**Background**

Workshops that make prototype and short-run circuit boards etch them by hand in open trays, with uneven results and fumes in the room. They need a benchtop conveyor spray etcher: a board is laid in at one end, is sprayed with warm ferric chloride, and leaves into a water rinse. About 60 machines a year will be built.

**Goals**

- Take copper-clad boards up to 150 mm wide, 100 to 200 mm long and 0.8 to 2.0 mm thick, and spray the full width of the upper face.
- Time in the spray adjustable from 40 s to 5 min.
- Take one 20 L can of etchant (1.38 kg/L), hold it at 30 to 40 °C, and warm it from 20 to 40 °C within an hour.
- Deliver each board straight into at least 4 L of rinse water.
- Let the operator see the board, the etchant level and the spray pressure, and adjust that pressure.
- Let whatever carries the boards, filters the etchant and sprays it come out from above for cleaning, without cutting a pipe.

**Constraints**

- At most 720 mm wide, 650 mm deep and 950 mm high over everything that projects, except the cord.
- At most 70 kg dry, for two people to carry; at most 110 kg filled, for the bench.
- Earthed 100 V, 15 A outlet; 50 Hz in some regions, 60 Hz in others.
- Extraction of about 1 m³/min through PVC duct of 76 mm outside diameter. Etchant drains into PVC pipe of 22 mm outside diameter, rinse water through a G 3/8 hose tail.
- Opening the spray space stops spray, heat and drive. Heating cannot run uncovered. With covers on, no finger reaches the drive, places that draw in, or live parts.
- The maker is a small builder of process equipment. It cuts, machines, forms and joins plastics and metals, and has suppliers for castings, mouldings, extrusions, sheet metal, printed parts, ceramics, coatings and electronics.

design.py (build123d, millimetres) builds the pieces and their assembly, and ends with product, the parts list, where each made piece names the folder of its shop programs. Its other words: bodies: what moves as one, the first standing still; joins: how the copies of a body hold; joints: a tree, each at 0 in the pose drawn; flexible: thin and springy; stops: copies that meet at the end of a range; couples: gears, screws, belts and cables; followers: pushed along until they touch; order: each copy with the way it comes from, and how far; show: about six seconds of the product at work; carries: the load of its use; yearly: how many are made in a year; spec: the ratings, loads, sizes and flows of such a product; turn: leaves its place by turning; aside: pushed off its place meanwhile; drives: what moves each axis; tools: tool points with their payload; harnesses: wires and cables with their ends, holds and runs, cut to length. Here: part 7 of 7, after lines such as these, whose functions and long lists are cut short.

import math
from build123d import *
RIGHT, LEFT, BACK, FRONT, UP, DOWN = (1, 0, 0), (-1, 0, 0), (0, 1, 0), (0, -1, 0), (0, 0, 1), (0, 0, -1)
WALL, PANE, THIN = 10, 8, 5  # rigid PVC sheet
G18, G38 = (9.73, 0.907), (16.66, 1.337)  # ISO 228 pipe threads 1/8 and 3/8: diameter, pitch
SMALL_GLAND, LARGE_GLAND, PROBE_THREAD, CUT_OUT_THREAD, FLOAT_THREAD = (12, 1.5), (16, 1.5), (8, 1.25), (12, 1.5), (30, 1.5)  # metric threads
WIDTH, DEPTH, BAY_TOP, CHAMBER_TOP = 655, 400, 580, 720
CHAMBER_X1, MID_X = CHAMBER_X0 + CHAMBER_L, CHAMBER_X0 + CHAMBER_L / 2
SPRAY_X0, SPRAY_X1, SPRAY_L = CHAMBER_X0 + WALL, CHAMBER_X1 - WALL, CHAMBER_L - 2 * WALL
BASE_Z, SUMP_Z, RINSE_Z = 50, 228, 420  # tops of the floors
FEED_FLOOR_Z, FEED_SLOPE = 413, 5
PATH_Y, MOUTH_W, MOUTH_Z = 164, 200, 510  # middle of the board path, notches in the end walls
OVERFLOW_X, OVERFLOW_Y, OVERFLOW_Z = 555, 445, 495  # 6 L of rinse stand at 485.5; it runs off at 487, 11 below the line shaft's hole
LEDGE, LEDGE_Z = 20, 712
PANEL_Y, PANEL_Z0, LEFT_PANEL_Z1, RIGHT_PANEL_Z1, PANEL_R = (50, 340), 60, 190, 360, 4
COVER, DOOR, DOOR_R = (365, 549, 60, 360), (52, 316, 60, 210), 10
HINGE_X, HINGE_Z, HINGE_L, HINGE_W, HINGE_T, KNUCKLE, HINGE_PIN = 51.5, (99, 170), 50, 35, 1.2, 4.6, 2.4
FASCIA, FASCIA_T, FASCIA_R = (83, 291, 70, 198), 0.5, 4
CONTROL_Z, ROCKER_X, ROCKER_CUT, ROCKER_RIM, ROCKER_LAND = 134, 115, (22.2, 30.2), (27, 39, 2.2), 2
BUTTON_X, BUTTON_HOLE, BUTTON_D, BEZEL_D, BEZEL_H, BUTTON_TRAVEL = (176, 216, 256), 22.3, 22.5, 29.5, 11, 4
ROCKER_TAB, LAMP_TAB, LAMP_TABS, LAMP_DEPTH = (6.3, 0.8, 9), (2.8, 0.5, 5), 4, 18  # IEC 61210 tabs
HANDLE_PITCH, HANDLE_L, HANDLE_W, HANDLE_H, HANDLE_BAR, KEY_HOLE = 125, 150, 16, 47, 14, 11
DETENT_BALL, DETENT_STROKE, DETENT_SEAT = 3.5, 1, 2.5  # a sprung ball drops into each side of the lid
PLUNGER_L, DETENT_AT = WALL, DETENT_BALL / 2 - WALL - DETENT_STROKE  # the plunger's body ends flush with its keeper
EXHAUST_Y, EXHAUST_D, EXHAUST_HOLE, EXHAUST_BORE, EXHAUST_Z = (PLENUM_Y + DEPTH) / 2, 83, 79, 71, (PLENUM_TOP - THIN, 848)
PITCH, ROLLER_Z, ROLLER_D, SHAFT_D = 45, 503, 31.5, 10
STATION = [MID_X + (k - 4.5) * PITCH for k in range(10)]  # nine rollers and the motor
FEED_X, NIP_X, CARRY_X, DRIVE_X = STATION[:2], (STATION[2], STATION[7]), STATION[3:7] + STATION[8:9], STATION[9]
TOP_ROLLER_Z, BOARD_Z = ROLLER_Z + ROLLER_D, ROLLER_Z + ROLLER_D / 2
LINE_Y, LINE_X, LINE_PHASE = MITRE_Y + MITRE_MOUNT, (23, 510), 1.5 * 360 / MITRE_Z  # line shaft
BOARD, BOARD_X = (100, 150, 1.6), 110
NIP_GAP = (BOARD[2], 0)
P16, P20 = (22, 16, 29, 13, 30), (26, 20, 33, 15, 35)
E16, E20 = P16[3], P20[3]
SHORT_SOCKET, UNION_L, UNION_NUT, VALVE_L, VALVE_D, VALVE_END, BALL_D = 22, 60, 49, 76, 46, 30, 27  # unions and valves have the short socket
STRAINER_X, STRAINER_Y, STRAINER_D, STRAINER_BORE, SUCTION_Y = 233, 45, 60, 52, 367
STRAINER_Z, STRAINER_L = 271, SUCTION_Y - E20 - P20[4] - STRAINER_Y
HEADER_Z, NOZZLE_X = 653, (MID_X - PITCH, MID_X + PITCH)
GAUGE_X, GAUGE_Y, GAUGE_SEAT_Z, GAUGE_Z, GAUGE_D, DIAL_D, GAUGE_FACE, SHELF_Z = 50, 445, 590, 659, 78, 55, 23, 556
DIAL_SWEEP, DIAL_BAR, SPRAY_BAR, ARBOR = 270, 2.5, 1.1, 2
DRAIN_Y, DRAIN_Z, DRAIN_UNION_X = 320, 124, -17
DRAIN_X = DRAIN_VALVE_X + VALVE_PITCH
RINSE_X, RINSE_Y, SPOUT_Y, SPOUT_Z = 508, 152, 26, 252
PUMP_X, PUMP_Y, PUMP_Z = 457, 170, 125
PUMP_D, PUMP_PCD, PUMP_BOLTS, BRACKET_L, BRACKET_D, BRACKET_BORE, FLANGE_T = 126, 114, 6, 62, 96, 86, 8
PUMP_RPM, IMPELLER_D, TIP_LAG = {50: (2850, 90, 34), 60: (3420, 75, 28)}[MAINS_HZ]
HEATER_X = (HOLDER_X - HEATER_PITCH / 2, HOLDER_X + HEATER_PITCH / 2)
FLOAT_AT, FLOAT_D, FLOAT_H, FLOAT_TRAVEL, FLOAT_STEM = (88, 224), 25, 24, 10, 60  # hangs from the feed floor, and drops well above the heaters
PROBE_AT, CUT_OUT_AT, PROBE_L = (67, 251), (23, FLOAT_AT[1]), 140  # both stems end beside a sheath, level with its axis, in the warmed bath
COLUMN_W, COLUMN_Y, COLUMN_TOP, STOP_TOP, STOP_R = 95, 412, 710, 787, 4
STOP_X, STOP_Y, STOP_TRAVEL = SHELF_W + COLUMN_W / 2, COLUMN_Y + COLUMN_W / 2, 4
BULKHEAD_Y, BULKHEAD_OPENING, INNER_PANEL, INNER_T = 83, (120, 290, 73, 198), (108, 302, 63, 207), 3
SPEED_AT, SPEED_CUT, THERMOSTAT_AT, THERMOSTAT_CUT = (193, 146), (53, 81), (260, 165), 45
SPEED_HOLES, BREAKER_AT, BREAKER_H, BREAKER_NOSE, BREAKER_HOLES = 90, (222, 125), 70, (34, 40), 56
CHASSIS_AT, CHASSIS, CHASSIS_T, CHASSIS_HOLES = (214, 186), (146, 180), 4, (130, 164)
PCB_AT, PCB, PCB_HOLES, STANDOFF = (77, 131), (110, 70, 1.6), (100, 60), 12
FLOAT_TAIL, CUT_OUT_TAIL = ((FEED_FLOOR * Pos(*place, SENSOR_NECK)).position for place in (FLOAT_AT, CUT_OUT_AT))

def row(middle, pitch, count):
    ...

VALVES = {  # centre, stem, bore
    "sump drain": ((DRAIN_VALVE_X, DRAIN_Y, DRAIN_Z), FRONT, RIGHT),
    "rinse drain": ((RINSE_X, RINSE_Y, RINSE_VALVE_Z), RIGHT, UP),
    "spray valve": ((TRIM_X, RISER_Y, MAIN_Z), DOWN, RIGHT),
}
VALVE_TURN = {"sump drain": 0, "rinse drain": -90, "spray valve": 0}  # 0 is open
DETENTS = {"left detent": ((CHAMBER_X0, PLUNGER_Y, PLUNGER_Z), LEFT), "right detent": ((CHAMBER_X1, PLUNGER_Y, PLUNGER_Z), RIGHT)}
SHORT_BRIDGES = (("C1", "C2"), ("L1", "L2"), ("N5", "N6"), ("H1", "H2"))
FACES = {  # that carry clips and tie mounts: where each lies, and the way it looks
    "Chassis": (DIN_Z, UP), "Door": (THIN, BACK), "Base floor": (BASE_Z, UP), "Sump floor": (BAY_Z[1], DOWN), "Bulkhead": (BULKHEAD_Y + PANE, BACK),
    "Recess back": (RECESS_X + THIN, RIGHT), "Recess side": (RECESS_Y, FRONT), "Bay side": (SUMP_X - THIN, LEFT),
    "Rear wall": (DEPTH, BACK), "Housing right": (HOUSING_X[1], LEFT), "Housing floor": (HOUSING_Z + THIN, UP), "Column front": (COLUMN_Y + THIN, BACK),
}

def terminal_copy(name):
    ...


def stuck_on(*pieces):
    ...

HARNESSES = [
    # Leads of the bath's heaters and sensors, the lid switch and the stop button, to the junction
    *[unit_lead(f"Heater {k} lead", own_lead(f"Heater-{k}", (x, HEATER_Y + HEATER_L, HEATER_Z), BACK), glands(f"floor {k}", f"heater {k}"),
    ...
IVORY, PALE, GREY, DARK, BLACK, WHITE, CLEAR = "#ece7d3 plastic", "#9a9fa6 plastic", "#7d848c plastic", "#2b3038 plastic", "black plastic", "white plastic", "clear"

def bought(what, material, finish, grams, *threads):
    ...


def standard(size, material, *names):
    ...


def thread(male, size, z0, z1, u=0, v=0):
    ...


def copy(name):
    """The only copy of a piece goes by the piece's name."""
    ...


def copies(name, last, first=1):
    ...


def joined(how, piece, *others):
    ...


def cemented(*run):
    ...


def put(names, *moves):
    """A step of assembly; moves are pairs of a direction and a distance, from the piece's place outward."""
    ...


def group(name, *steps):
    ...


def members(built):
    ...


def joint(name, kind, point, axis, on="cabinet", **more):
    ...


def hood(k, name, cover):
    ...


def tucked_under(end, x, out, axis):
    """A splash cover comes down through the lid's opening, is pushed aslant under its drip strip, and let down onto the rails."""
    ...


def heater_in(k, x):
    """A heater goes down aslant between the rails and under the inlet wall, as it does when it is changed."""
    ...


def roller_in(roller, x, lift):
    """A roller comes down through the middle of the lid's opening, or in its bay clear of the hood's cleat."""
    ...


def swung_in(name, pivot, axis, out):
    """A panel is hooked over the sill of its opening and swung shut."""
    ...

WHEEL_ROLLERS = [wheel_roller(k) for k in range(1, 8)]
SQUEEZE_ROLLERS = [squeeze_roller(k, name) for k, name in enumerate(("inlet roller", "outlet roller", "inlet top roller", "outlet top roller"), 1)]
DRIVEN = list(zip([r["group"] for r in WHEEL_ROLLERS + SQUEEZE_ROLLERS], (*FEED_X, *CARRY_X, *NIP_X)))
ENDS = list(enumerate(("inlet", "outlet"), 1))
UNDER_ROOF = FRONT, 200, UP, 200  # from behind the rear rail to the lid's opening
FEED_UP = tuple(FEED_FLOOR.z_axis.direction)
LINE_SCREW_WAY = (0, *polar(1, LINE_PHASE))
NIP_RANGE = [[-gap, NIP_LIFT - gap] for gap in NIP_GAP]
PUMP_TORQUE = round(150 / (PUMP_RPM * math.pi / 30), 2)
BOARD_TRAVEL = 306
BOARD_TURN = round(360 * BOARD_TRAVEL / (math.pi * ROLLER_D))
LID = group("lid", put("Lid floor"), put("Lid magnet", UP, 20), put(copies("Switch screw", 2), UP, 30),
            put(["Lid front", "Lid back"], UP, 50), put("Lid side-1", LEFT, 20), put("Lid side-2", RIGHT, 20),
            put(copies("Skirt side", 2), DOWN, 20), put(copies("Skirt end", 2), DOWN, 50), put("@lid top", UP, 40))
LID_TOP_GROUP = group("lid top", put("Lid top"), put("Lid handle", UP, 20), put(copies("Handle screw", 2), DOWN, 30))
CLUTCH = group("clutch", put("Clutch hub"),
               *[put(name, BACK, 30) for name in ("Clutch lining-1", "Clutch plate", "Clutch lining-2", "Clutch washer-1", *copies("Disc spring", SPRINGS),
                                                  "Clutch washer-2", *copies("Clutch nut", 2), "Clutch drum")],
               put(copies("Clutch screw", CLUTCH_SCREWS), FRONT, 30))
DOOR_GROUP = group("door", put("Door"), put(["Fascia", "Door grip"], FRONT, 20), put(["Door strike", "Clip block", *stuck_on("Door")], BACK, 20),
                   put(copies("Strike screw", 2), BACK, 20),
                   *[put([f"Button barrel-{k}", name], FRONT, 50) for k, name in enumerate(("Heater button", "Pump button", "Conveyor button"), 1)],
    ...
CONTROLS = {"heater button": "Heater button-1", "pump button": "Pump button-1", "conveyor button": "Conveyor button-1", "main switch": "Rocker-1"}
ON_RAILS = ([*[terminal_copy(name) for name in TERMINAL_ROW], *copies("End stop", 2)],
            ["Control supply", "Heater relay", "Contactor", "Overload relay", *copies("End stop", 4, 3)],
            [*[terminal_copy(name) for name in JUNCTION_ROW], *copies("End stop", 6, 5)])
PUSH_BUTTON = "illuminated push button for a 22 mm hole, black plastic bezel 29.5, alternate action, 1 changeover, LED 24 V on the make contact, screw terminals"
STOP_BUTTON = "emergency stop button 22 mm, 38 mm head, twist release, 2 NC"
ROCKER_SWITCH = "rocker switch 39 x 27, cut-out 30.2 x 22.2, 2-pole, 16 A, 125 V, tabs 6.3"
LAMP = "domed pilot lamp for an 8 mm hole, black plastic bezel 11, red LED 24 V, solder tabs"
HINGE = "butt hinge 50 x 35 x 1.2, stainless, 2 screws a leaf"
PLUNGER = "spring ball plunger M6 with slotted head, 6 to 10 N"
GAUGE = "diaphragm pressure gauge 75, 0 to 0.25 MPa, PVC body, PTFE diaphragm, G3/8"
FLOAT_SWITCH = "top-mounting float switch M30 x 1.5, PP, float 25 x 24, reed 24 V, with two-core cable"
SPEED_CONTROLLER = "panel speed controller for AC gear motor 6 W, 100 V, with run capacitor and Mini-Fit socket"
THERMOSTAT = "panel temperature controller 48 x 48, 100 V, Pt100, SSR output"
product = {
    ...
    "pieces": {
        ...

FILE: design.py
        "Gauge case": bought(GAUGE, "PVC", "#34363a plastic", 380,
                             {"male": True, "d": G38[0], "pitch": G38[1], "from": [0, GAUGE_SEAT_Z - GAUGE_Z, 0], "to": [0, GAUGE_SEAT_Z - GAUGE_Z - 13, 0]}),
        "Gauge dial": bought(GAUGE, "aluminium", "light grey paint", 6),
        "Gauge pointer": bought(GAUGE, "aluminium", "black paint", 0.2),
        "Gauge window": bought(GAUGE, "PC", CLEAR, 6),
        "Green marker": bought(GAUGE, "PP", "#4fd06a plastic", 0.3),
        "Red marker": bought(GAUGE, "PP", "#c0485a plastic", 0.3),
        "Heater": bought("ceramic immersion heater 100 V 300 W, 21 x 210, with thermal fuse and potted PTFE lead 2 x 1.5 mm2", "ceramic", BLACK, 220),
        "Level switch": bought(FLOAT_SWITCH, "PP", WHITE, 18, thread(True, FLOAT_THREAD, 0, PANE)),
        "Level float": bought(FLOAT_SWITCH, "PP", WHITE, 7),
        "Temperature probe": bought("three-wire Pt100 probe, swivel fitting M8, angled head, earthed titanium sheath 6 x 140, with PTFE lead", "titanium grade 2",
                                    "titanium", 30, thread(True, PROBE_THREAD, 0, PANE)),
        "Bath cut-out": bought("bimetal thermal cut-out M12 x 1.5, opens at 50 deg C, 24 V 1 A, titanium sheath 9 x 140, with two-core cable", "titanium grade 2",
                               "titanium", 40, thread(True, CUT_OUT_THREAD, 0, PANE)),
        "Lid switch": bought("sealed reed switch 32 x 14, 24 V 1 A, 1 NO, with two-core cable", "PP", "light grey plastic", 6),
        "Lid magnet": bought("sealed actuating magnet 32 x 14", "PP", "light grey plastic", 8),
        "Lid handle": bought("bow handle 125, M6", "PP", WHITE, 55, *[thread(False, (6, 1), 0, 14, u) for u in row(0, HANDLE_PITCH, 2)]),
        "Lid plunger": bought(PLUNGER, "stainless steel 316", "blackened steel", 4, thread(True, (6, 1), 0, -PLUNGER_L)),
        "Plunger ball": bought(PLUNGER, "ceramic", WHITE, 0.1),
        "Fixed leaf": bought(HINGE, "stainless steel 304", "stainless steel", 11),
        "Moving leaf": bought(HINGE, "stainless steel 304", "stainless steel", 9),
        "Door catch": bought("magnetic catch 46 x 14, 4 kg", "ABS", WHITE, 14),
        "Door strike": bought("strike plate 40 x 12", "stainless steel 430", "stainless steel", 4),
        "Button barrel": bought(PUSH_BUTTON, "PA6", BLACK, 12, thread(True, (22, 1.5), -1, -18)),
        "Heater button": bought(PUSH_BUTTON, "PC", "#e8a400 plastic", 2.5),
        "Pump button": bought(PUSH_BUTTON, "PC", "#00693c plastic", 2.5),
        "Conveyor button": bought(PUSH_BUTTON, "PC", WHITE, 2.5),
        "Button nut": bought(PUSH_BUTTON, "PA6", BLACK, 2, thread(False, (22, 1.5), 0, 5)),
        "Button contacts": bought(PUSH_BUTTON, "PA6", BLACK, 30),
        "Stop barrel": bought(STOP_BUTTON, "PA6", BLACK, 14, thread(True, (22, 1.5), -1, -18)),
        "Stop head": bought(STOP_BUTTON, "PA6", "#e0303a plastic", 14),
        "Stop nut": bought(STOP_BUTTON, "PA6", BLACK, 2, thread(False, (22, 1.5), 0, 5)),
        "Stop contacts": bought(STOP_BUTTON, "PA6", BLACK, 28),
        "Rocker housing": bought(ROCKER_SWITCH, "PA6", BLACK, 12),
        "Rocker": bought(ROCKER_SWITCH, "PC", "#c8323c plastic", 4),
        "Lamp bezel": bought(LAMP, "PA6", BLACK, 3, thread(True, (8, 0.75), 0, -LAMP_DEPTH)),
        "Lamp lens": bought(LAMP, "PC", "#a8222c plastic", 0.2),
        "Lamp nut": bought(LAMP, "brass", "nickel", 1, thread(False, (8, 0.75), 0, 2)),
        "Speed controller": bought(SPEED_CONTROLLER, "ABS V0", BLACK, 400),
        "Speed knob": bought(SPEED_CONTROLLER, "ABS", "grey plastic", 6),
        "Thermostat": bought(THERMOSTAT, "PC V0", BLACK, 130),
        "Thermostat clip": bought(THERMOSTAT, "PC V0", WHITE, 8),
        "Breaker": bought("earth-leakage circuit breaker 2-pole 15 A 30 mA 100 V, panel mounting", "bakelite", BLACK, 160,
                          *[thread(False, (4, 0.7), 0, -9, 0, v) for v in row(0, BREAKER_HOLES, 2)]),
        "Breaker boot": bought("clear sealing boot for a 2-pole panel breaker, flange 54 x 72, silicone, IP65", "silicone", CLEAR, 10),
        "Recess seal": bought("self-adhesive closed-cell EPDM foam strip 5 x 3 x 132", "foam", "black rubber", 0.3),
        "DIN rail": bought("DIN rail 35 x 7.5 x 144", "zinc steel", "zinc steel", 48),
        "Terminal": bought("rail terminal 4 mm2 32 A", "PA6 V0", "grey plastic", 9),
        "Fuse terminal": bought("rail fuse terminal with fuse 5 x 20, T 2 A", "PA6 V0", BLACK, 17),
        "Earth terminal": bought("rail earth terminal 4 mm2, with metal foot", "PA6 V0", "#7fb23a plastic", 14),
        "Long bridge": bought("plug-in terminal bridge, 4-way, 6.2 pitch, 32 A", "copper", "red plastic", 3),
        "Short bridge": bought("plug-in terminal bridge, 2-way, 6.2 pitch, 32 A", "copper", "red plastic", 1.5),
        "Earth lug": bought("crimp ring terminal M5, 1.5-2.5 mm2", "copper", "tin", 1),
        "Power relay": bought("flange-mounting power relay, 2 poles 10 A 110 V, coil 24 V DC, push-on tabs 4.8", "PC V0", "#c9a86a plastic", 40),
        "Cord relief": bought("split snap-in strain relief bush for a 12 mm hole, cord 6 to 6.5", "PA6", BLACK, 1),
        "Loom clip": bought("P-clip for a 7 mm bundle, 10 wide, M3", "PA6", BLACK, 0.5),
        "Mains clip": bought("P-clip for a 6 mm bundle, 10 wide, M3", "PA6", BLACK, 0.5),
        "Lead clip": bought("self-adhesive cable clip for a 4 to 7 mm lead", "PA6", BLACK, 0.9),
        "Tie mount": bought("cable tie mount 15 x 15, for bonding", "ABS", BLACK, 0.5),
        "End stop": bought("snap-on end stop 6 for a 35 mm rail", "PA6 V0", "grey plastic", 5),
        "Control supply": bought("rail power supply 100 V to 24 V 0.63 A 15 W", "PC V0", "dark grey plastic", 78),
        "Heater relay": bought("solid-state relay 100 V 15 A with heat sink, for rail", "PA6-GF30 V0", BLACK, 200),
        "Contactor": bought("contactor 3-pole 9 A, coil 24 V DC", "PA6-GF30 V0", "light grey plastic", 130),
        "Overload relay": bought("thermal overload relay 2.2 to 3.4 A, two elements, 1 NC, for rail", "PA6-GF30 V0", "light grey plastic", 140),
        "Standoff": bought("hexagon standoff M3 x 12, male-female", "PA6", WHITE, 0.4, thread(True, (3, 0.5), 0, -6), thread(False, (3, 0.5), STANDOFF, STANDOFF - 8)),
        "Small gland": bought("cable gland M12 x 1.5, cable 3.5 to 7 mm, PVDF, IP68", "PVDF", "light grey plastic", 6, thread(True, SMALL_GLAND, 0, -8)),
        "Sensor gland": bought("cable gland M12 x 1.5, cable 2 to 5 mm, PVDF, IP68", "PVDF", "light grey plastic", 6, thread(True, SMALL_GLAND, 0, -8)),
        "Large gland": bought("cable gland M16 x 1.5, cable 4.5 to 10 mm, PVDF, IP68", "PVDF", "light grey plastic", 10, thread(True, LARGE_GLAND, 0, -8)),
        "Mains plug": bought("mains plug 125 V 15 A, two poles and earth, moulded on its cord", "PVC", BLACK, 35),
        "Earth washer": bought("spring lock washer M5, DIN 127 B, 5.1 x 9.2 x 1.2", "zinc steel", "zinc steel", 0.4),
        "Plenum screw": {"bought": "ISO7045 M5x16", "material": "PC", "finish": CLEAR},
        **standard("ISO4026 M4x8", "titanium grade 2", "Collar screw", "Spur screw", "Mitre screw", "Drum screw"),
        **standard("ISO4026 M4x6", "titanium grade 2", "Hub screw"),  # with thread locker
        **standard("ISO4026 M4x6", "stainless steel 304", "Cup screw"),  # with thread locker
        **standard("ISO7045 M5x20", "stainless steel 316", "Panel screw"),
        **standard("ISO7045 M5x18", "stainless steel 316", "Cover screw"),
        **standard("ISO7045 M5x16", "titanium grade 2", "Cleat screw"),
        **standard("ISO7045 M4x16", "stainless steel 316", "Rear screw"),
        **standard("ISO7045 M4x16", "titanium grade 2", "Guard screw"),
        **standard("ISO7045 M3x10", "titanium grade 2", "Clutch screw"),
        **standard("ISO4035 M10x1", "titanium grade 2", "Clutch nut"),
        **standard("ISO4762 M6x12", "titanium grade 2", "Drain screw"),
        **standard("ISO7045 M4x12", "stainless steel 304", "Inner screw", "Chassis screw"),
        **standard("ISO7045 M4x18", "titanium grade 2", "Breaker screw"),
        **standard("ISO7045 M4x6", "stainless steel 304", "Rail screw"),
        **standard("ISO7045 M3x12", "stainless steel 304", "Catch screw", "Controller screw"),
        **standard("ISO7045 M3x12", "titanium grade 2", "Switch screw"),
        **standard("ISO7045 M3x8", "stainless steel 304", "Board screw", "Relay screw", "Clip screw"),
        **standard("ISO7045 M4x10", "stainless steel 304", "Junction screw"),
        **standard("ISO7045 M5x25", "stainless steel 304", "Earth stud"),
        **standard("ISO4032 M5", "stainless steel 304", "Earth nut"),
        **standard("ISO4032 M3", "stainless steel 304", "Controller nut", "Door nut"),
        **standard("ISO10642 M3x8", "stainless steel 316", "Hinge screw"),
        **standard("ISO10642 M3x10", "stainless steel 316", "Door screw"),
        **standard("ISO10642 M3x12", "stainless steel 316", "Strike screw"),
        **standard("ISO10642 M3x16", "titanium grade 2", "Cradle screw"),
        **standard("ISO7089 M3", "stainless steel 316", "Door washer"),
        **standard("ISO7089 M5", "stainless steel 316", "Casing washer"),
        **standard("ISO7089 M6", "stainless steel 316", "Foot washer"),
        **standard("ISO4762 M6x16", "titanium grade 2", "Handle screw"),
        **standard("ISO4017 M6x16", "stainless steel 316", "Foot screw"),
        **standard("ISO4017 M6x20", "stainless steel 316", "Motor bolt"),
        **standard("ISO4032 M6", "stainless steel 316", "Motor nut"),  # with thread locker
        **standard("ISO4762 M5x16", "stainless steel 316", "Bracket screw"),  # with thread locker
        **standard("ISO4762 M5x45", "stainless steel 316", "Casing screw"),  # with thread locker
        **standard("ISO4762 M4x16", "stainless steel 304", "Gearmotor screw"),
    },
    "bodies": {
        "cabinet": [],
        "conveyor": ["Gearmotor shaft-1", *members(CLUTCH), "Drive shaft-1", "Hub screw-1", "Drum screw-1", "Mitre gear-20", "Mitre screw-20"],
        "line shaft": ["Line shaft-1", "Collar-8", "Collar screw-8", *copies("Mitre gear", 19, 10), *copies("Mitre screw", 19, 10)],
        **{r["group"]: [name for name in members(r) if "bearing" not in name] for r in WHEEL_ROLLERS + SQUEEZE_ROLLERS},
        "inlet nip": copies("Roller bearing", 20, 19),
        "outlet nip": copies("Roller bearing", 22, 21),
        "board": ["Copper board-1"],
        "pump": ["Pump motor shaft-1", "Pump motor fan-1", "Magnet cup-1", "Cup screw-1", "Drive magnet-1", "Impeller-1", "Rotor magnet-1", "Rotor cap-1", "Rotor bush-1"],
        "lid": members(LID)[:-1] + members(LID_TOP_GROUP),
        "door": [*[name for name in members(DOOR_GROUP) if name not in (*CONTROLS.values(), *copies("Fixed leaf", 2))],
                 "Rocker housing-1", "Cord relief-1", "Mains clip-1", "Loom clip-1", *copies("Clip screw", 2)],
        **{name: [part] for name, part in CONTROLS.items()},
        "emergency stop": ["Stop head-1"],
        "speed knob": ["Speed knob-1"],
        "pointer": ["Gauge pointer-1"],
        "float": ["Level float-1"],
        **{name: [f"Plunger ball-{k}"] for k, name in enumerate(DETENTS, 1)},
        **{name: [f"Valve ball-{k}"] for k, name in enumerate(VALVES, 1)},
    },
    "joins": [
        # Hot-gas welds with PVC rod; their beads are left undrawn
        *joined("weld", "Base floor", "Base rib-1", "Base rib-2", "Left wall", "Right wall", "Rear wall", "Front pane", "Bulkhead", "Recess side",
                "Recess back", "Bay back", "Bay side", "Pump pad"),
        *joined("weld", "Rear wall", "Left wall", "Right wall", "Sump floor", "Sump wall", "Inlet wall", "Outlet wall", "Rinse floor", "Feed floor",
                "Line block", "End block", "Corner block", "Motor pad", "Gauge shelf", "Housing left", "Housing right", "Housing floor", "Housing deck",
                "Column side-2", "Chamber roof", "Gauge pipe", "Riser stay", "Overflow pipe", "Air duct", *copies("Tie bar", 2)),
        *joined("weld", "Bulkhead", "Left wall", "Bay side"), *joined("weld", "Bay back", "Bay side", "Recess back", "Air duct"), *joined("weld", "Recess side", "Recess back", "Left wall"),
        *joined("weld", "Front pane", "Left wall", "Right wall", "Sump floor", "Sump wall", "Inlet wall", "Outlet wall", "Rinse floor", "Feed floor", "Front ledge"),
        *joined("weld", "Left wall", "Sump floor", "Feed floor", "Gusset", "Panel tab-1", "Panel tab-2"),
        *joined("weld", "Right wall", "Rinse floor", "Panel tab-3", "Panel tab-4", "Rinse spout"),
        *joined("weld", "Sump floor", "Sump wall", "Holder foot", "Large elbow-1", "Sump drain pipe"),
        *joined("weld", "Inlet wall", "Feed floor", "Side ledge-1", "Front ledge", *copies("Rail", 2), "Lid keeper-1", "Plenum roof", "Drip strip-1", "Gauge run"),
        *joined("weld", "Outlet wall", "Sump wall", "Rinse floor", "Side ledge-2", "Front ledge", *copies("Rail", 2),
                "Lid keeper-2", "Plenum roof", "Header seat", "Drip strip-2"),
        *joined("weld", "Sump wall", "Bypass pipe", "Wall pipe"), *joined("weld", "Rinse floor", "Rinse drop"), *joined("weld", "Corner block", "Drive block"),
        *joined("weld", "Header", *copies("Nozzle boss", 2)), *joined("weld", "Upper riser", "Riser stay"),
        *joined("weld", "Gauge shelf", "Gusset", "Union body-4"),
        *joined("weld", "Small elbow-5", "Gauge pipe", "Gauge riser"), *joined("weld", "Gauge riser", "Union body-4"),  # outside the tank, over their cement
        *joined("weld", "Housing deck", "Housing left", "Housing right", *copies("Column side", 2), "Column front"),
        *joined("weld", "Column cap", *copies("Column side", 2), *copies("Stop box side", 4)), *joined("weld", "Stop box top", *copies("Stop box side", 4)),
        *joined("weld", "Plenum roof", "Exhaust stub"), *joined("weld", "Strainer tube", "Strainer mesh"),
        # With PP rod
        *joined("weld", "Impeller", "Rotor cap"),
        # Solvent cement
        *joined("glue", "Sump floor", "Bulkhead", "Recess side", "Recess back", "Bay back", "Bay side"), *joined("glue", "Bay back", "Chassis cleat"),
        *cemented("Clip block", "Door", "Rocker box", "Rocker box lid"), *cemented("Inlet wall", "Lead comb"), *cemented("Outlet wall", "Lead tube"),
        *joined("glue", "Rear wall", "Junction pad", *copies("Cable duct", 2)), *joined("glue", "Bay back", *copies("Cable duct", 2)),
        *joined("glue", "Front pane", "Cover tab-1", "Cover tab-2", "Catch block", "Feed ledge-1", "Rinse ledge-1"),
        *joined("glue", "Rear wall", "Feed ledge-2", "Rinse ledge-2"), *joined("glue", "Gauge shelf", "Gauge cleat"),
        *joined("glue", "Left panel", "Panel hook-1", "Panel hook-2", "Panel grip"), *joined("glue", "Right panel", "Panel hook-3", "Panel hook-4"),
        *joined("glue", "Pump cover", "Cover hook-1", "Cover hook-2", "Clear grip-1"), *joined("glue", "Door", "Door grip"),
        *joined("glue", "Filler hatch", "Clear grip-2"), *joined("glue", "Stop box top", "Stop guard"),
        *joined("glue", "Plenum roof", "Plenum front", *copies("Hood cleat", 4, 3)),
        *joined("glue", "Lid floor", "Lid front", "Lid back", *copies("Lid side", 2), *copies("Skirt side", 2), *copies("Skirt end", 2)),
        *joined("glue", "Lid top", "Lid front", "Lid back", *copies("Lid side", 2)),
        *[j for side in ("Gauge box left", "Gauge box right") for j in joined("glue", side, *copies("Gauge box face", 2), "Gauge box top")],
        *[j for k, cover in ((1, "Feed cover"), (2, "Rinse cover")) for end in (cover, f"Hood top-{k}")
          for j in joined("glue", end, f"Hood side-{k}", f"Hood front-{k}", f"Hood back-{k}")],
        *[j for k in (1, 2) for j in cemented(f"Lid keeper-{k}", f"Hood cleat-{k}") + cemented(f"Splash baffle-{k}", f"Splash roof-{k}", f"Splash curtain-{k}")],
        *joined("glue", "Inlet wall", "Gear window-1", "Nip guard", "Baffle end-1"), *joined("glue", "Outlet wall", "Gear window-2", "Weir plate", "Baffle end-2"),
        *cemented("Rail-2", "Feed sill", "Inlet wall"), *cemented("Strainer cap", "Strainer tube", "Strainer collar"),
        *cemented("Feed guard", "Feed apron"), *cemented("Drive guard", "Drive apron", "Side apron", "Drive guard"),
        *cemented("Strainer stub", "Large elbow-1", "Suction drop", "Large elbow-2", "Suction run", "Large elbow-3", "Inlet pipe", "Pump union"),
        *cemented("Pump casing", "Nipple-1", "Union body-1"),
        *cemented("Union tail-1", "Delivery pipe", "Corner elbow", "Cross pipe", "Small elbow-9", "Long nipple-2", "Small elbow-2", "Valve nipple-3", "Valve body-3",
                  "Trim pipe", "Small elbow-10", "Wall pipe", "Small elbow-11", "Rear run", "Tee", "Upper riser", "Small elbow-4", "Chamber pipe", "Union tail-2"),
        *cemented("Union body-2", "Header head", "Header", "Header cap"),
        *cemented("Corner elbow", "Long nipple-1", "Small elbow-1", "Bypass pipe", "Orifice"), *cemented("Overflow pipe", "Small elbow-3"),
        *cemented("Tee", "Gauge run", "Small elbow-12", "Gauge pipe"),
        *cemented("Sump drain pipe", "Small elbow-6", "Valve nipple-1", "Valve body-1", "Nipple-2", "Union body-3"),
        *cemented("Rinse drop", "Valve body-2", "Valve nipple-2", "Small elbow-7", "Rinse run", "Small elbow-8", "Rinse spout"),
        *[j for k in range(1, 5) for j in joined("glue", f"Squeeze tube-{k}", f"Squeeze plug-{2 * k - 1}", f"Squeeze plug-{2 * k}")],
        # Adhesive; the tie mounts are cemented to PVC, and bonded to the chassis with epoxy
        *[j for piece in FACES for j in joined("glue", piece, *stuck_on(piece))],
        *joined("glue", "Door", "Fascia"), *joined("glue", "Front pane", "Level mark"), *joined("glue", "Recess side", "Recess seal"),
        # Press fits
        *[[name, members(r)[0], "press"] for r in WHEEL_ROLLERS for name in members(r) if "Wheel" in name],
        *[[name, members(r)[0], "press"] for r in SQUEEZE_ROLLERS for name in members(r) if "plug" in name],
        *[[f"Squeeze sleeve-{k}", f"Squeeze tube-{k}", "press"] for k in range(1, 5)],
        *[[f"Line bush-{k}", holder, "press"] for k, holder in enumerate(("End block-1", "Line block-1", "Corner block-1", "Drive block-1", "Motor pad-1"), 1)],
        *joined("press", "Impeller", "Rotor bush", "Rotor magnet"), *cemented("Pump spindle", "Pump casing"), *joined("press", "Shaft seal", "Rear wall"),
        *joined("press", "Strainer O-ring", "Strainer collar", "Strainer stub"), *joined("press", "Hole plug", "Right wall"),
        *joined("press", "Long bridge", *[terminal_copy(f"N{k}") for k in range(1, 5)]),
        *[j for k, pair in enumerate(SHORT_BRIDGES, 1) for j in joined("press", f"Short bridge-{k}", *map(terminal_copy, pair))],
        *joined("glue", "Drive magnet", "Magnet cup"),  # epoxy
        *joined("magnet", "Drive magnet", "Rotor magnet"),  # pole to pole through the can, so that both turn as one
        # What lifts out for cleaning
        *[[f"Roller bearing-{2 * k + side}", f"Rail-{side}", "rests"] for k in range(len(DRIVEN)) for side in (1, 2)],
        *[j for k in (1, 2) for j in joined("rests", f"Splash roof-{k}", *copies("Rail", 2)) + joined("rests", f"Heater-{k}", *copies("Heater cradle", 2))],
        *joined("rests", "Filler hatch", "Feed floor"),
        # Clips
        *joined("snap", "Rocker housing", "Door"), *joined("snap", "Cord relief", "Rocker box"), *joined("snap", "Stop contacts", "Stop barrel"),
        *[[f"Button contacts-{k}", f"Button barrel-{k}", "snap"] for k in (1, 2, 3)],
        *[[f"Roller clip-{k}", members(r)[0], "snap"] for k, r in enumerate(WHEEL_ROLLERS + SQUEEZE_ROLLERS, 1)],
        *joined("press", "Thermostat clip", "Thermostat"),  # it is pushed along a ratchet on the case
        *[j for k, held in enumerate(ON_RAILS, 1) for j in joined("snap", f"DIN rail-{k}", *held)],
    ],
    "joints": [
        joint("conveyor", "hinge", (DRIVE_X, DEPTH, ROLLER_Z), FRONT),
        joint("line shaft", "hinge", (MID_X, LINE_Y, ROLLER_Z), RIGHT),
        *[joint(name, "hinge", (x, PATH_Y, ROLLER_Z), BACK) for name, x in DRIVEN],
        *[joint(f"{end} nip", "slide", (NIP_X[k - 1], PATH_Y, TOP_ROLLER_Z), UP, range=NIP_RANGE[k - 1]) for k, end in ENDS],
        *[joint(f"{end} top roller", "hinge", (NIP_X[k - 1], PATH_Y, TOP_ROLLER_Z + NIP_GAP[k - 1]), BACK, f"{end} nip") for k, end in ENDS],
        joint("board", "slide", (BOARD_X, PATH_Y, BOARD_Z), RIGHT, range=[0, BOARD_TRAVEL + 1], loose=True),  # then it tips into the rinse, and is taken out by hand
        joint("pump", "hinge", (PUMP_X, PUMP_Y, PUMP_Z), BACK),
        joint("lid", "slide", (MID_X, PATH_Y, LEDGE_Z), UP, range=[0, 140], comes_out=True),
        *[joint(name, "slide", *place, range=[0, DETENT_STROKE]) for name, place in DETENTS.items()],
        joint("door", "hinge", (HINGE_X, -KNUCKLE / 2, CONTROL_Z), DOWN, range=[0, 180]),
        *[joint(name, "slide", (x, -BEZEL_H, CONTROL_Z), BACK, "door", range=[0, BUTTON_TRAVEL]) for name, x in zip(CONTROLS, BUTTON_X)],
        joint("main switch", "hinge", (ROCKER_X, -FASCIA_T - 1, CONTROL_Z), LEFT, "door", range=[0, 16]),
        joint("emergency stop", "slide", (STOP_X, STOP_Y, STOP_TOP + 18), DOWN, range=[0, STOP_TRAVEL]),
        joint("speed knob", "hinge", (SPEED_AT[0], BULKHEAD_Y - INNER_T, SPEED_AT[1]), BACK, range=[-150, 150]),
        *[joint(name, "hinge", centre, stem, range=[-90 - VALVE_TURN[name], -VALVE_TURN[name]]) for name, (centre, stem, _) in VALVES.items()],
        joint("pointer", "hinge", (GAUGE_X, GAUGE_Y - GAUGE_FACE, GAUGE_Z), BACK, range=[0, DIAL_SWEEP], holds_by="load"),
        joint("float", "slide", tuple(FLOAT_TAIL), FEED_UP, range=[0, FLOAT_TRAVEL], holds_by="load"),
    ],
    "stops": [
        *[{"joint": f"{end} nip", "at": NIP_RANGE[k - 1][0], "between": [f"Squeeze sleeve-{k + 2}", f"Squeeze sleeve-{k}"]} for k, end in ENDS],
        *[{"joint": f"{end} nip", "at": NIP_RANGE[k - 1][1], "between": [f"Spur gear-{k + 2}", f"Splash roof-{k}"]} for k, end in ENDS],
        {"joint": "lid", "at": 0, "between": ["Lid side-1", "Side ledge-1"]},
        {"joint": "door", "at": 0, "between": ["Door strike-1", "Door catch-1"]},
    ],
    "couples": [
        {"follows": "line shaft", "drive": "conveyor", "ratio": 1, "between": ["Mitre gear-19", "Mitre gear-20"]},
        *[{"follows": name, "drive": "line shaft", "ratio": 1, "between": [f"Mitre gear-{k}", f"Mitre gear-{10 + STATION.index(x)}"]} for k, (name, x) in enumerate(DRIVEN, 1)],
        *[{"follows": f"{end} top roller", "drive": f"{end} roller", "ratio": -1, "between": [f"Spur gear-{k + 2}", f"Spur gear-{k}"]} for k, end in ENDS],
        # Past the inlet nip, the wheels and the outlet nip carry the board on at the same speed
        {"follows": "board", "drive": "inlet top roller", "ratio": -math.pi * ROLLER_D / 360, "between": ["Copper board-1", "Squeeze sleeve-3"], "friction": True},
    ],

    "followers": [
        *[{"joint": f"{end} nip", "between": [f"Squeeze sleeve-{k + 2}", "Copper board-1"], "toward": -1} for k, end in ENDS],
        *[{"joint": name, "between": [f"Plunger ball-{k}", f"Lid side-{k}"], "toward": -1} for k, name in enumerate(DETENTS, 1)],
    ],
    "drives": [
        # 397 mm/min; the gearmotor gives 3 N m, and the ratings are what its slip clutch passes
        {"joint": "conveyor", "by": ["Gearmotor case-1", "Gearmotor shaft-1"], "rated": 0.5, "peak": 0.6, "speed": 24.1, "brake": False},
        {"joint": "pump", "by": ["Pump motor case-1", "Pump motor shaft-1"], "rated": PUMP_TORQUE, "peak": 1.8 * PUMP_TORQUE, "speed": 6 * PUMP_RPM, "brake": False},
    ],
    "tools": [{"on": "Copper board-1", "at": [BOARD_X, PATH_Y, BOARD_Z], "payload_kg": 0.1}],
    # Mains: 100 V AC, 50/60 Hz, 10 A at most, by the earthed cord to the 15 A / 30 mA breaker, the 2-pole rocker and terminals L and N.
    # Heaters: 2 x 300 W, 6 A, from L through power relay 1 and the solid-state relay, which the thermostat drives from the Pt100 probe.
    # Pump: 150 W, 2.8 A, from L through the contactor and the overload relay.
    # Terminals C, behind the 2 A fuse: thermostat, control supply, and through power relay 2 the speed controller of the 6 W, 0.3 A gearmotor.
    # Control: 24 V DC, 0.43 A of 0.63, to the board, which feeds the three coils and the five lamps.
    # The stop button's two contacts break the feed and the return of all three coils, and the lid switch lies in their feed;
    # the float switch and the overload relay drop heaters and pump, the bath's bimetal cut-out the heaters' power relay.
    # After a trip, a button must be let out and pressed again.
    # Earth: the cord's core has its own stud on the chassis, with a wire to the earth terminals, which serve both motors and, by the probe's sheath, the bath.
    # Terminals of one letter are bridged, and the earth terminals are joined by their rail.
    "harnesses": HARNESSES,
    "order": [
        # The tank is welded up from the base, with its front still open
        put("Base floor"), put(copies("Base rib", 2), DOWN, 30), put("Rear wall", BACK, 30), put("Left wall", LEFT, 30), put("Pump pad", UP, 10, FRONT, 200),
        put(copies("Panel tab", 2), RIGHT, 30, UP, 600),
        *[put(name, UP, 700) for name in ("Bay back", "Recess back", "Recess side", "Bay side", "Bulkhead", "Chassis cleat")],
        group("sump floor", put("Sump floor"), put("Large elbow-1", UP, 30), put("Strainer stub", FRONT, 50)), put("@sump floor", FRONT, 420),
        group("holder", put("Holder foot"), put(copies("Heater cradle", 2), UP, 20), put(copies("Cradle screw", 4), DOWN, 30)), put("@holder", UP, 500),
        put("Sump drain pipe", UP, 600), put("Suction drop", DOWN, 40, RIGHT, 400), put(["Air duct", *copies("Cable duct", 2)], BACK, 130), put("Sump wall", FRONT, 420), put("Inlet wall", FRONT, 420),
        # Gauge line and riser are laid from left to right, before the outlet wall stands in the way
        put("Gauge pipe", BACK, 100), put("Small elbow-12", FRONT, 400),
        *[put(name, RIGHT, 400) for name in ("Gauge run", "Tee", "Rear run", "Small elbow-11")], put("Wall pipe", DOWN, 100, RIGHT, 300),
        put("Upper riser", UP, 260), put("Riser stay", UP, 150), put("Small elbow-4", UP, 130),
        *[put(name, FRONT, 420) for name in ("Chamber pipe", "Union nut-2", "Union tail-2", "Outlet wall", "Rinse floor", copies("Baffle end", 2), copies("Drip strip", 2))],
        put(["Gear window-1", "Nip guard"], LEFT, 10, UP, 250), put("Gear window-2", RIGHT, 10, UP, 250), put("Header seat", UP, 100), put("Front ledge", FRONT, 50),
        # The clear front is welded and spark-tested while the sump is empty and open from above, through the feed bay and the chamber
        group("front", put("Front pane"), put(["Cover tab-1", "Cover tab-2", "Catch block", "Rinse ledge-1"], BACK, 30)), put("@front", FRONT, 40),
        {**put("Feed floor", FRONT, 55, UP, 400), "turn": {"at": (WALL, 300, FEED_FLOOR_Z + 1.5), "axis": LEFT, "angle": 40}},  # swung in under the gauge line
        group("strainer", put("Strainer tube"), put("Strainer cap", FRONT, 20), put("Strainer collar", BACK, 30),
              put("Strainer O-ring", BACK, 20), put("Strainer mesh", FRONT, 290)),
        # Once the rails are in, the strainer is pulled off its stub and stood on end to pass between them
        put("@strainer", FRONT, 26, UP, 60, BACK, 12, RIGHT, 30, UP, 450), put(copies("Rail", 2), RIGHT, 615), put("Feed sill", UP, 320),
        group("right wall", put("Right wall"), put(copies("Panel tab", 4, 3), LEFT, 20)), put("@right wall", RIGHT, 30), put("Rinse drop", UP, 400),
        put(["End block", "Line block", "Corner block"], FRONT, 5, UP, 300), put("Drive block", LEFT, 12, UP, 300), put([*copies("Feed ledge", 2), "Rinse ledge-2"], UP, 200),
        put("Overflow pipe", BACK, 100), put(["Small elbow-3", "Small elbow-5"], BACK, 100), put("Spill elbow", DOWN, 60),
        *[put(name, BACK, 200) for name in ("Motor pad", "Junction pad", copies("Tie bar", 2), "Housing left", "Housing right", "Housing floor", "Housing deck", "Gusset", "Gauge shelf")],
        put("Gauge cleat", UP, 200), put(copies("Column side", 2), UP, 200), put("Column front", UP, 180), put(copies("Lid keeper", 2), UP, 30), put("Level mark", FRONT, 20),
        put("Gauge riser", UP, 260), put("Union body-4", UP, 200),
        # Seat of the lid and exhaust; all that follows goes in as it does in service
        put("Side ledge-1", RIGHT, 3, UP, 80), put("Side ledge-2", LEFT, 3, UP, 80), put("Chamber roof", UP, 60), put(copies("Hood cleat", 2), UP, 40),
        group("plenum", put("Plenum roof"), put("Exhaust stub", UP, 40), put("Plenum front", FRONT, 20), put(copies("Hood cleat", 4, 3), BACK, 30)), put("@plenum", UP, 60),
        # Glands and the junction in the drive housing, then the heaters and sensors, whose leads end there
        put("Lead comb", LEFT, 30, UP, 300), put(copies("Small gland", 5, 4), FEED_UP, 12, UP, 300), put(["Lead tube", "Sensor gland-3"], UP, 260),
        put([*copies("Small gland", 3), *copies("Sensor gland", 2)], BACK, 160),
        put(stuck_on("Rear wall", "Housing right", "Housing floor", "Column front"), BACK, 160),
        put("DIN rail-3", BACK, 160), put(copies("Junction screw", 2), BACK, 160), *[put(name, BACK, 160) for name in (*ON_RAILS[2], copies("Short bridge", 4, 3))],
        *[heater_in(k, x) for k, x in enumerate(HEATER_X, 1)],
        put(["Temperature probe", "Bath cut-out"], FEED_UP, PROBE_L + WALL, UP, 200), put(["Level switch", "Level float"], FEED_UP, 76, UP, 200),
        # Drains
        group("drain", put("Small elbow-6"), put("Valve nipple-1", LEFT, 40), put(["Valve body-1", "Valve ball-1"], LEFT, 40)), put("@drain", DOWN, 31, FRONT, 5, LEFT, 200),
        put("Valve saddle", BACK, 29.5, RIGHT, 150, FRONT, 55, RIGHT, 200, UP, 15, RIGHT, 315), put("Nipple-2", LEFT, 80), put("Union body-3", LEFT, 40), put("Panel screw-3", LEFT, 30),
        # Pipes of the pump bay, then the pump
        put("Large elbow-2", DOWN, 36, FRONT, 50, RIGHT, 475), put("Suction run", RIGHT, 36, FRONT, 50, RIGHT, 435),
        put("Large gland-3", RIGHT, 70, FRONT, 170), put("Large elbow-3", RIGHT, 36, FRONT, 400),
        put("Inlet pipe", FRONT, 370), put("Pump union", FRONT, 340),
        group("main", put("Corner elbow"), put("Long nipple-1", FRONT, 40), put("Small elbow-1", FRONT, 40), put("Cross pipe", RIGHT, 40), put("Small elbow-9", RIGHT, 40),
              put("Long nipple-2", BACK, 40), put("Small elbow-2", BACK, 40),
              *[put(name, LEFT, 40) for name in ("Valve nipple-3", ["Valve body-3", "Valve ball-3"], "Trim pipe", "Small elbow-10")]),
        put("@main", DOWN, 90, FRONT, 60, RIGHT, 315),
        put("Bypass pipe", LEFT, 100, UP, 400), put("Orifice", LEFT, 60, UP, 400),
        *[put(name, DOWN, 45, FRONT, 300) for name in ("Delivery pipe", "Union nut-1", "Union tail-1")],
        put(["Valve body-2", "Valve ball-2"], DOWN, 30, RIGHT, 205), put("Valve nipple-2", DOWN, 24, RIGHT, 185),
        group("rinse drain", put("Rinse run"), put("Small elbow-7", BACK, 40), put("Small elbow-8", FRONT, 40)), put("@rinse drain", DOWN, 31, BACK, 50, RIGHT, 185),
        put("Rinse spout", RIGHT, 155),
        group("rotor", put("Impeller"), put("Rotor magnet", FRONT, 30), put("Rotor cap", FRONT, 40), put("Rotor bush", BACK, 50)),
        group("wet end", put("Pump can"), put("@rotor", BACK, 50), put("Pump O-ring", BACK, 30)),
        group("casing", put("Pump casing"), put("Pump spindle", FRONT, 30)),
        group("pump", put(["Pump motor case", "Pump motor shaft", "Pump motor fan", "Pump motor cowl", *copies("Cowl screw", 4), "Pump capacitor"]),
              put("Pump base", DOWN, 20), put(copies("Foot washer", 6, 5), LEFT, 40), put(copies("Foot washer", 8, 7), RIGHT, 40),
              put(copies("Motor nut", 2), LEFT, 40), put(copies("Motor nut", 4, 3), RIGHT, 40), put(copies("Motor bolt", 4), DOWN, 30),
              put("Pump bracket", BACK, 40), put(copies("Bracket screw", 4), BACK, 70),
              put("Magnet cup", BACK, 60), put("Drive magnet", BACK, 30), put("Cup screw", UP, 120), put("@wet end", BACK, 50), put("@casing", BACK, 60),
              put(copies("Casing washer", PUMP_BOLTS), BACK, 30), put(copies("Casing screw", PUMP_BOLTS), BACK, 70), put("Drain gasket", BACK, 30), put("Drain screw", BACK, 40),
              put("Nipple-1", UP, 70), put("Union body-1", UP, 50), put("Union O-ring-1", UP, 20)),
        {**put("@pump", FRONT, 36, UP, 8, FRONT, 14, LEFT, 18, FRONT, 260), "aside": {"Union nut-1": [0, 0, 20]}},
        put(copies("Foot washer", 4), UP, 10), put(copies("Foot screw", 2), UP, 17, LEFT, 15, FRONT, 200), put(copies("Foot screw", 4, 3), UP, 17, RIGHT, 175),
        # Conveyor
        group("hatch", put("Filler hatch"), put("Clear grip-2", UP, 20)), put("@hatch", UP, 14, BACK, 24, UP, 200),
        *WHEEL_ROLLERS, *SQUEEZE_ROLLERS, *[roller_in(r, x, 90) for r, x in zip(WHEEL_ROLLERS, FEED_X + CARRY_X)],
        *map(roller_in, SQUEEZE_ROLLERS, 2 * NIP_X, (81, 81, 49, 49)),
        put(["Line bush-1", "Line bush-3"], LEFT, 12, UP, 280), put("Line bush-2", LEFT, 12, UP, 95, *UNDER_ROOF),
        put("Line bush-4", FRONT, 12, UP, 280), put("Line bush-5", BACK, 160), put("Shaft seal", FRONT, 25, UP, 280),
        put("Mitre gear-20", UP, 280), put("Drive shaft", BACK, 240), put("Mitre gear-19", FRONT, 8, UP, 280),
        put("Mitre gear-11", BACK, 8, LEFT, 15, UP, 280), put("Mitre gear-17", BACK, 8, LEFT, 30, UP, 95, *UNDER_ROOF),
        put(copies("Mitre gear", 16, 12), BACK, 8, UP, 95, *UNDER_ROOF), put(["Mitre gear-10", "Mitre gear-18"], BACK, 8, UP, 280),
        put("Collar-8", UP, 280), put("Weir plate", UP, 340), put("Line shaft", RIGHT, 655),
        put(["Collar screw-8", *[f"Mitre screw-{k}" for k in (10, 18, 19)]], LINE_SCREW_WAY, 12, UP, 280), put("Mitre screw-11", LINE_SCREW_WAY, 8, RIGHT, 24, UP, 90, RIGHT, 20, *UNDER_ROOF),
        put(copies("Mitre screw", 16, 12), LINE_SCREW_WAY, 12, UP, 90, *UNDER_ROOF), put("Mitre screw-17", LINE_SCREW_WAY, 12, LEFT, 30, UP, 90, *UNDER_ROOF),
        put("Hole plug", RIGHT, 30), put("Mitre screw-20", UP, 280),
        CLUTCH, put("@clutch", BACK, 150), put("Hub screw", UP, 18, BACK, 140), put(copies("Motor pillar", 4), BACK, 160),
        put(["Gearmotor case", "Gearmotor shaft"], BACK, 110), put(copies("Gearmotor screw", 4), BACK, 90), put("Drum screw", UP, 9, LEFT, 60, BACK, 100),
        group("feed guard", put("Feed guard"), put("Feed apron", FRONT, 20)), put("@feed guard", UP, 280),
        group("drive guard", put("Drive guard"), put("Side apron", RIGHT, 20), put("Drive apron", FRONT, 20)), put("@drive guard", UP, 280),
        put(copies("Guard screw", 4), UP, 280),
        *[group(f"{end} splash cover", put(f"Splash roof-{k}"), put([f"Splash baffle-{k}", f"Splash curtain-{k}"], UP, 40)) for k, end in ENDS],
        tucked_under("inlet", SPRAY_X0, RIGHT, FRONT), tucked_under("outlet", SPRAY_X1, LEFT, BACK),
        # Header and lid switch
        group("header", put("Header"), put(copies("Nozzle boss", 2), DOWN, 30), put("Header head", LEFT, 40), put("Header cap", RIGHT, 60),
              put("Union body-2", BACK, 40), put("Union O-ring-2", BACK, 20),
              put(copies("Nozzle gasket", 2), DOWN, 30), *[put([f"Nozzle body-{k}", f"Nozzle tip-{k}"], DOWN, 30) for k in (1, 2)]),
        {**put("@header", LEFT, 16.5, UP, 170), "aside": {"Union nut-2": [0, 20, 0]}},
        put("Lid switch", UP, 60), put(copies("Switch screw", 4, 3), UP, 60),
        put("Plenum back", BACK, 8, UP, 100), put(copies("Plenum screw", 2), BACK, 30),
        # Gauge and emergency stop
        *[put(name, UP, 150) for name in ("Union O-ring-4", "Gauge socket", "Union nut-4", "Gauge O-ring")],
        put(["Gauge case", "Gauge dial", "Gauge pointer", "Gauge window", "Green marker", "Red marker"], UP, 150),
        group("gauge box", put("Gauge box top"), put(["Gauge box left", "Gauge box right"], DOWN, 20), put(copies("Gauge box face", 2), DOWN, 170)),
        put("@gauge box", UP, 200), put("Cleat screw-3", LEFT, 30),
        group("stop box", put("Stop box top"), *[put(name, DOWN, 90) for name in copies("Stop box side", 4)], put("Column cap", DOWN, 20), put("Stop guard", UP, 20)),
        put("@stop box", UP, 160), put(["Stop barrel", "Stop head"], UP, 90), put("Stop nut", DOWN, 102, BACK, 110), put("Stop contacts", DOWN, 72, BACK, 110),
        # Electrics; the breaker is wired and the cables are drawn in while the bay is still empty
        put("Large gland-1", BACK, 160), put("Large gland-2", FRONT, 20, RIGHT, 60, UP, 40, FRONT, 300),
        *[put(stuck_on(piece), FACES[piece][1], 50, way, 20, FRONT, 300) for piece, way in (("Base floor", RIGHT), ("Sump floor", RIGHT), ("Bay side", DOWN))],
        put(stuck_on("Recess back"), RIGHT, 50, DOWN, 10, FRONT, 300),
        put(stuck_on("Recess side"), FRONT, 30, LEFT, 200), put(stuck_on("Bulkhead"), BACK, 20, DOWN, 30, LEFT, 20, FRONT, 200),
        put(copies("Standoff", 4), UP, 30, LEFT, 200), put("Control board", UP, 10, LEFT, 200), put(copies("Board screw", 4), UP, 20, LEFT, 200),
        put("Breaker", RIGHT, 60, FRONT, 280), *[put(name, LEFT, 160) for name in ("Breaker boot", "Boot frame", copies("Breaker screw", 2), "Recess seal")],
        put("Mains plug", BACK, 100), *[put(name, UP, 50, LEFT, 50, FRONT, 250) for name in (*copies("Power relay", 2), copies("Relay screw", 4))],
        group("chassis", put("Chassis"), put("Earth stud", DOWN, 30), put(copies("DIN rail", 2), UP, 20), put(copies("Rail screw", 4), UP, 20),
              *[put(name, UP, 30) for name in ("Earth washer-1", "Earth nut-1", stuck_on("Chassis"))],
              *[put(name, UP, 110) for held in ON_RAILS[:2] for name in held], put(["Long bridge", *copies("Short bridge", 2)], UP, 80)),
        {**put("@chassis", FRONT, 4.5, UP, 25, FRONT, 300), "turn": {"at": (CHASSIS_AT[0], CHASSIS_AT[1] + CHASSIS[1] / 2, BASE_Z), "axis": LEFT, "angle": 2}},
        put(copies("Chassis screw", 2), UP, 40, FRONT, 150),
        *[put(name, UP, 30, FRONT, 150) for k in (1, 2) for name in (f"Earth lug-{k}", f"Earth washer-{k + 1}", f"Earth nut-{k + 1}")],
        *[put(name, FRONT, 120) for name in ("Mains clip-2", "Clip screw-3", "Loom clip-2", "Clip screw-4")],
        group("inner panel", put("Inner panel"), put(["Speed controller", "Speed knob"], FRONT, 120), put(copies("Controller screw", 2), FRONT, 30),
              put(copies("Controller nut", 2), BACK, 100), put("Thermostat", FRONT, 100), put("Thermostat clip", BACK, 100)),
        put("@inner panel", FRONT, 200), put(copies("Inner screw", 4), FRONT, 120),
        put(["Housing cover", "Column cover"], BACK, 60), put(copies("Rear screw", 10), BACK, 70),
        # Door, panels, covers and lid
        put("Door catch", LEFT, 20, FRONT, 40), put(copies("Catch screw", 2), LEFT, 30, FRONT, 40),
        DOOR_GROUP, put("@door", FRONT, 80), put(copies("Hinge screw", 4), FRONT, 40),
        # The mains loom is led through the rocker's box and out of its cut-out; the rocker is plugged on and snapped in
        put(["Rocker housing", "Rocker"], FRONT, 60), put("Cord relief", LEFT, 8, BACK, 45, LEFT, 120),
        *[put(name, BACK, 45, LEFT, 120) for name in ("Mains clip-1", "Clip screw-1", "Loom clip-1", "Clip screw-2")],
        group("pump cover", put("Pump cover"), put(copies("Cover hook", 2), BACK, 20), put("Clear grip-1", FRONT, 20)),
        swung_in("@pump cover", (PUMP_X, 0, COVER[2]), RIGHT, FRONT), put(copies("Cover screw", 2), FRONT, 50),
        group("left panel", put("Left panel"), put(copies("Panel hook", 2), RIGHT, 20), put("Panel grip", LEFT, 20)),
        swung_in("@left panel", (0, PATH_Y, PANEL_Z0), FRONT, LEFT), put(copies("Panel screw", 2), LEFT, 70),
        put("Union O-ring-3", LEFT, 30), put(["Union tail-3", "Union nut-3"], LEFT, 40),
        group("right panel", put("Right panel"), put(copies("Panel hook", 4, 3), LEFT, 20)),
        swung_in("@right panel", (WIDTH, PATH_Y, PANEL_Z0), BACK, RIGHT), put(copies("Panel screw", 5, 4), RIGHT, 40),
        hood(1, "inlet hood", "Feed cover"), put("@inlet hood", UP, 300), hood(2, "outlet hood", "Rinse cover"), put("@outlet hood", UP, 300),
        put(copies("Cleat screw", 2), FRONT, 100), LID_TOP_GROUP, LID, put("@lid", UP, 180),
        *[put([f"Lid plunger-{k}", f"Plunger ball-{k}"], way, 60) for k, (_, way) in enumerate(DETENTS.values(), 1)], put("Copper board", LEFT, 200),
    ],
    "show": [
        {"move": {"sump drain": -90, "door": 100, "lid": 100}, "seconds": 0.9},
        {"move": {"speed knob": 120, "float": FLOAT_TRAVEL}, "seconds": 0.4},
        {"move": {"door": 0, "lid": 0}, "seconds": 0.7},
        {"move": {"main switch": 16, "heater button": BUTTON_TRAVEL, "pump button": BUTTON_TRAVEL, "conveyor button": BUTTON_TRAVEL}, "seconds": 0.3},
        {"move": {"heater button": 0, "pump button": 0, "conveyor button": 0, "pump": 360, "pointer": round(DIAL_SWEEP * SPRAY_BAR / DIAL_BAR)}, "seconds": 0.4},
        {"move": {"conveyor": BOARD_TURN, "pump": 3600}, "seconds": 3.6, "steady": True},
        {"move": {"emergency stop": STOP_TRAVEL, "pointer": 0}, "seconds": 0.3},
    ],
    "carries": [{"on": ["Sump floor-1"], "newtons": 271}, {"on": ["Rinse floor-1"], "newtons": 59}],  # 20 L of etchant, 6 L of water
    "spec": {
        "size": [695, 570, None],  # 805 high to the lid's handle; the exhaust stub and the stop button project
        "grams": 60500,  # dry
        "volts": 100, "watts": 900, "rpm": PUMP_RPM, "bar": SPRAY_BAR, "range_c": [30, 40],
        "hot": {"Heater-1": 80, "Heater-2": 80},  # sheath, at 26 kW/m2 in the still bath
        "meets": ["FeCl3", "water"],
        "wetted": [copy(name) for name in ("Sump floor", "Sump wall", "Left wall", "Rear wall", "Front pane", "Inlet wall", "Outlet wall", "Rail", "Roller shaft",
                                           "Wheel-13", "Squeeze sleeve", "Strainer tube", "Pump casing", "Pump can", "Impeller", "Pump spindle", "Header",
                                           "Nozzle boss", "Nozzle tip", "Heater")],
        "mates": [
            ["Exhaust stub-1", "PVC duct socket 65", [MID_X, EXHAUST_Y, EXHAUST_Z[1]], UP],
            ["Union tail-3", "PVC pipe socket 16", [DRAIN_UNION_X - UNION_L / 2, DRAIN_Y, DRAIN_Z], LEFT],
            ["Rinse spout-1", "G3/8", [WIDTH, SPOUT_Y, SPOUT_Z], RIGHT],
            ["Small elbow-3", "PVC pipe socket 16", [OVERFLOW_X, OVERFLOW_Y, OVERFLOW_Z - E16 - P16[4]], DOWN],
            ["Gauge socket-1", "G3/8", [GAUGE_X, GAUGE_Y, GAUGE_SEAT_Z], UP],
        ],
        "loads": [
            {"in": "Header-1", "bar": SPRAY_BAR}, {"in": "Pump casing-1", "bar": SPRAY_BAR},
            {"joint": "conveyor", "newton_metres": 0.6},  # a jammed board: the clutch slips
        ],
        "flows": [
            {"of": "ferric chloride", "bar": SPRAY_BAR, "in": [STRAINER_X, SUCTION_Y - 50, STRAINER_Z], "out": [NOZZLE_X[1], PATH_Y, HEADER_Z - 25],
             "open": {"spray valve": 0}, "shut": {"spray valve": -90}, "bore": 5},
            {"of": "ferric chloride", "bar": 0.04, "in": [DRAIN_X, DRAIN_Y, SUMP_Z - 5], "out": [DRAIN_UNION_X - 20, DRAIN_Y, DRAIN_Z],
             "open": {"sump drain": 0}, "shut": {"sump drain": -90}, "bore": 14},
            {"of": "water", "bar": 0.02, "in": [RINSE_X, RINSE_Y, RINSE_Z - 5], "out": [WIDTH - 5, SPOUT_Y, SPOUT_Z],
             "open": {"rinse drain": 90}, "shut": {"rinse drain": 0}, "bore": 14},
        ],
    },
}
